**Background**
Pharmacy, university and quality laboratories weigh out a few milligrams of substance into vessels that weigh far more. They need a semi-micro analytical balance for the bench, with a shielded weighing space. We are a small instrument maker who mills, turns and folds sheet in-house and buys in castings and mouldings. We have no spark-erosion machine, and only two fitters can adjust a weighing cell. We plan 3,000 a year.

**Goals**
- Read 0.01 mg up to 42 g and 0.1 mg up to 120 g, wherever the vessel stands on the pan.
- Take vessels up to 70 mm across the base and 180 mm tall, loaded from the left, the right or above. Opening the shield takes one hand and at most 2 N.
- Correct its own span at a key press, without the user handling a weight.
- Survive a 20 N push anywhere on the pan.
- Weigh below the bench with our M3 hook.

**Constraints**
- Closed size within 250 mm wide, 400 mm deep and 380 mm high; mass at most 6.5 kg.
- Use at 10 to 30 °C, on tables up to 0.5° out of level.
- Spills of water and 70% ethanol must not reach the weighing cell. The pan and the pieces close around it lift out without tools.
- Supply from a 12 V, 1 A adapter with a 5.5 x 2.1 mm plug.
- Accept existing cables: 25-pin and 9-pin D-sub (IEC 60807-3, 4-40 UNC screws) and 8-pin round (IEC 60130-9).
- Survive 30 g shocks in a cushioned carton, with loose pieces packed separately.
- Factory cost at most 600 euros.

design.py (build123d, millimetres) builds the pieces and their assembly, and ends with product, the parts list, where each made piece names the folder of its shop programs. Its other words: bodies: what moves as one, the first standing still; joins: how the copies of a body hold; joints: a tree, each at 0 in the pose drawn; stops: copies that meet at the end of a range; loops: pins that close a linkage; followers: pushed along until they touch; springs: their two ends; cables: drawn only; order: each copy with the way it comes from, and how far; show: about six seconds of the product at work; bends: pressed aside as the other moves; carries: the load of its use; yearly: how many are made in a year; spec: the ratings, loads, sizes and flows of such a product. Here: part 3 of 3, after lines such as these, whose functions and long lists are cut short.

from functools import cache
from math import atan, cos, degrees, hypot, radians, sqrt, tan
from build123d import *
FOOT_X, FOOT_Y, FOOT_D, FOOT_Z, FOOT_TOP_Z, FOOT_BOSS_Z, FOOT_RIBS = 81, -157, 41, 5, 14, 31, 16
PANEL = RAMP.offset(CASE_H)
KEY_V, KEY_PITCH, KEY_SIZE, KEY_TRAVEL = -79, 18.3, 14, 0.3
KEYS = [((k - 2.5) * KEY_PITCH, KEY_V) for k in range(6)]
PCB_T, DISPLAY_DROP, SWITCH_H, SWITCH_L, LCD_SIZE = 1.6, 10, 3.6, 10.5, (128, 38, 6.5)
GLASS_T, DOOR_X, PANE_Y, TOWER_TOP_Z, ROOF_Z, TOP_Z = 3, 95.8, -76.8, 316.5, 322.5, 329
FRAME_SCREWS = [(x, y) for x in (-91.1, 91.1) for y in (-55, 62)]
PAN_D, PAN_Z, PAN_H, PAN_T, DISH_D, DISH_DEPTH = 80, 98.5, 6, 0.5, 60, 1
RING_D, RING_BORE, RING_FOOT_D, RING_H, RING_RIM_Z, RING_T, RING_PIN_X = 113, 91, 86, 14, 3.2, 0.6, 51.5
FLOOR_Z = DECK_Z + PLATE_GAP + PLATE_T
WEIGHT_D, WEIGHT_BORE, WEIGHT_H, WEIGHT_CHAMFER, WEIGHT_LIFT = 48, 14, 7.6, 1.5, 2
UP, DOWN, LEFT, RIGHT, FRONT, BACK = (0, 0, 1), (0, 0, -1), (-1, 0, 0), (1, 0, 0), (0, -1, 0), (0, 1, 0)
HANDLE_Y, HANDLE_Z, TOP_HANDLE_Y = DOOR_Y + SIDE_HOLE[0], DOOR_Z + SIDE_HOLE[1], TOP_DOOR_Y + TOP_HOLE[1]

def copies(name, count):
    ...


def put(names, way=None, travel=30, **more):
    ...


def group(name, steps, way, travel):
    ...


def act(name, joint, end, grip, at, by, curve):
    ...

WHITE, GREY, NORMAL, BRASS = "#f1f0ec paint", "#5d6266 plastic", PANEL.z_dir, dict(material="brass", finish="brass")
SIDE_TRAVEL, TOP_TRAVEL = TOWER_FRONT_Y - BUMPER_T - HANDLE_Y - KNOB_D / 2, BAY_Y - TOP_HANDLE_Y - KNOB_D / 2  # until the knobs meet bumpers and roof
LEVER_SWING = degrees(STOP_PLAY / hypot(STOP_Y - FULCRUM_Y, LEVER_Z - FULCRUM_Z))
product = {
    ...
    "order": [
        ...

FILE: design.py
        # Gauge strips in the block's slots hold its limbs until the stop pin is in; two bushes on that pin hold the lever level while it is bolted
        *group("cell", [
            put("Cell block-1"), put(copies("Corner screw", 2), UP), put(copies("Lever washer", 2), LEFT, 5), put(["Lever washer-3", "Lever washer-4"], RIGHT, 5),
            *group("beam", [
                put("Lever-1"), put("Lead terminal-1", LEFT, 5), put("Lead terminal-2", RIGHT, 5),
                *group("coil", [put("Coil former-1"), put("Coil winding-1", in_place="wound")], DOWN, 30), put("Coil screw-1", UP),
                put("Counterweight-1", DOWN, 15), put("Lever bolt-3", RIGHT), put("Lever nut-3", LEFT, 10),
                *group("trim", [put("Trim screw-1"), put("Trim nut-1", DOWN, 20)], UP, 30),
            ], UP, 50),
            put("Stop pin-1", RIGHT), put(copies("Lever bolt", 2), RIGHT), put(copies("Lever nut", 2), LEFT, 10), put("Stem-1", UP),
        ], UP, 60),
        put(copies("Block screw", 2), DOWN), put("Magnet lid-1", LEFT, 25), put("Magnet lid-2", RIGHT, 25), put(copies("Spacer", 2), UP),
        *group("detector", [put("Detector board-1"), put("Position sensor-1", DOWN, 10)], UP, 30),
        # Tilt and corner errors are trimmed now, with the cell working
        put(copies("Detector screw", 2), UP), put("Cell cover-1", UP, 70), put(copies("Cover screw", 2), UP, 60), put("Cover seal-1", UP, 10),
        *group("drive", [
            put("Bracket-1"), put(copies("Sensor nut", 2), DOWN, 10), *group("motor", [put(["Gear motor-1", "Motor shaft-1"])], RIGHT, 15), put(copies("Motor screw", 2), LEFT, 10),  # with thread lock
            put("Cam-1", LEFT, 10), put("Cam ring-1", LEFT, 5), put("Park sensor-1", UP, 50), put(copies("Sensor screw", 2), UP, 50), put("Lifter-1", UP), put("Pivot pin-1", RIGHT, 52),
        ], UP, 80),
        put(copies("Bracket screw", 3), UP, 60), put("Weight-1", UP, 40), put(copies("Column", 2), UP, 60), put("Retainer-1", UP), put("Guard-1", UP), put(copies("Retainer screw", 2), UP),
        *group("top", [
            put("Case-1"), put("Window-1", NORMAL, 10), put("Level vial-1", UP, 20), put("Key foil-1", NORMAL, 10),
            *group("display", [put("Display board-1"), put("Display-1", NORMAL, 10),
                               *[put([f"Key switch-{k}", f"Key plunger-{k}"], NORMAL, 10) for k in range(1, 7)]], -NORMAL, 30),
            put(copies("Display screw", 4), -NORMAL), put(copies("Ring pin", 2), UP), put(copies("Glide tape", 2), UP), put("Seal screw-1", UP, 10),
            put("Tower-1", UP), put(copies("Tower screw", 4), DOWN), put(copies("Bumper", 2), FRONT, 10), put(copies("Post", 2), UP), put(copies("Post screw", 2), DOWN),
        ], UP, 70),
        put(copies("Case screw", 4), DOWN, 70), put("Plinth seal-1", path=[(0, 0, 20), (0, 60, 0)]),
        put("Stop ring-1", UP), put("Overload spring-1", UP, 40), put("Cone-1", UP, 40), put("Cone clip-1", LEFT, 10),
        *[step for k in (1, 2) for step in group(f"foot {k}", [put(f"Foot stud-{k}"), put(f"Foot wheel-{k}", UP)], DOWN, 30)],
        put("Floor plate-1", UP, 240), put("Front pane-1", UP, 240), put("Roof-1", UP), put(copies("Roof screw", 6), UP),
        put("Top frame-1", UP), *[put(copy, path=[(0, 0, -30), (x / 3, 0, 0)]) for copy, (x, _) in zip(copies("Frame screw", 4), FRAME_SCREWS)],
        *group("main", [put("Main board-1"), put(["Serial socket-1", "Keypad socket-1", "Data socket-1", "Supply jack-1"], BACK, 10),
                        put("Connector plate-1", BACK, 15), put(copies("Jack screw", 4), BACK, 15)], BACK, 40),
        put(copies("Plate screw", 2), BACK, 15), put("Rear panel-1", BACK, 15), put(copies("Panel screw", 4), BACK, 15),
        *[put(copy, path=[(0, 0, 60), (170, 0, 0)]) for copy in ("Draft ring-1", "Carrier-1", "Pan-1")],
        put("Top door-1", BACK, 230), put("Handle-3", UP, 10), put("Knob-3", path=[(0, 0, -30), (130, 0, 0)]),
        put("Side door-1", BACK, 230), put("Handle-1", LEFT, 10), put("Knob-1", RIGHT, 220), put("Side door-2", BACK, 230), put("Handle-2", RIGHT, 10),
        put("Knob-2", LEFT, 220, aside={copy: (0, SIDE_TRAVEL, 0) for copy in ("Side door-1", "Handle-1", "Knob-1")}),
    ],
    "show": [
        {"move": {"power key": KEY_TRAVEL}, "seconds": 0.3}, {"move": {"power key": 0}, "light": True, "seconds": 0.3},
        {"move": {"cam": 360}, "seconds": 1.2, "steady": True},
        {"move": {"right door": SIDE_TRAVEL, "left door": SIDE_TRAVEL}, "seconds": 1.2}, {"move": {"top door": TOP_TRAVEL}, "seconds": 1},
        {"move": {"lever": LEVER_SWING}, "seconds": 0.3}, {"move": {"lever": 0}, "seconds": 0.3},
        {"move": {"right door": 0, "left door": 0, "top door": 0}, "seconds": 1.4},
    ],
    "carries": [{"on": ["Pan-1"], "newtons": 1.2}],
    "spec": {
        "size": [217, 356, 338], "volts": 12, "watts": 3,
        "wetted": ["Pan-1", "Draft ring-1", "Floor plate-1", "Front pane-1", *copies("Side door", 2)], "meets": ["water", "ethanol"], "range_c": [10, 30],
        "work": [{"drive": "cam", "by": "motor", "out": "weight", "travel": WEIGHT_LIFT, "newtons": 4, "rated": 80}],
        "acts": [
            act("level", "right foot", -720, "Foot wheel-2", (FOOT_X + FOOT_D / 2 - 0.5, FOOT_Y, FOOT_Z + 1), [["Foot stud-2", "Base-1"], "the balance's weight on thread and sole"],
                [[0, 55], [-10, 45], [-720, 45]]),
            act("key press", "tare key", KEY_TRAVEL, "Key plunger-3", PANEL.from_local_coords((*KEYS[2], SWITCH_L - DISPLAY_DROP)), ["the switch's dome", "the foil"], [[0, 0.8], [0.15, 3], [0.25, 2.6], [KEY_TRAVEL, 4]]),
            *[act("slide side door", name, SIDE_TRAVEL, f"Handle-{k}", (s * (DOOR_X + 10), HANDLE_Y, HANDLE_Z), [[f"Side door-{k}", f"Glide tape-{k}"]], [[0, 1.1], [2, 0.9], [SIDE_TRAVEL, 0.9]])
              for name, k, s in (("left door", 1, -1), ("right door", 2, 1))],
            {"act": "lift", "mate": "weighing boat with sample", "by": ["its weight"], "curve": [[0, 0.3], [20, 0.3]], "source": "worked"},
            act("slide top door", "top door", TOP_TRAVEL, "Handle-3", (0, TOP_HANDLE_Y, TOP_Z + 5), [["Top door-1", "Roof-1"]], [[0, 1], [2, 0.8], [TOP_TRAVEL, 0.8]]),
            act("lift", "pan", 20, "Pan-1", (PAN_D / 2, 0, PAN_Z - 2), [], [[0, 0.25], [20, 0.25]]),
            act("lift", "ring", 25, "Draft ring-1", (RING_D / 2 - 3, 0, FLOOR_Z + 8), [], [[0, 0.45], [25, 0.45]]),
        ],
    },
}
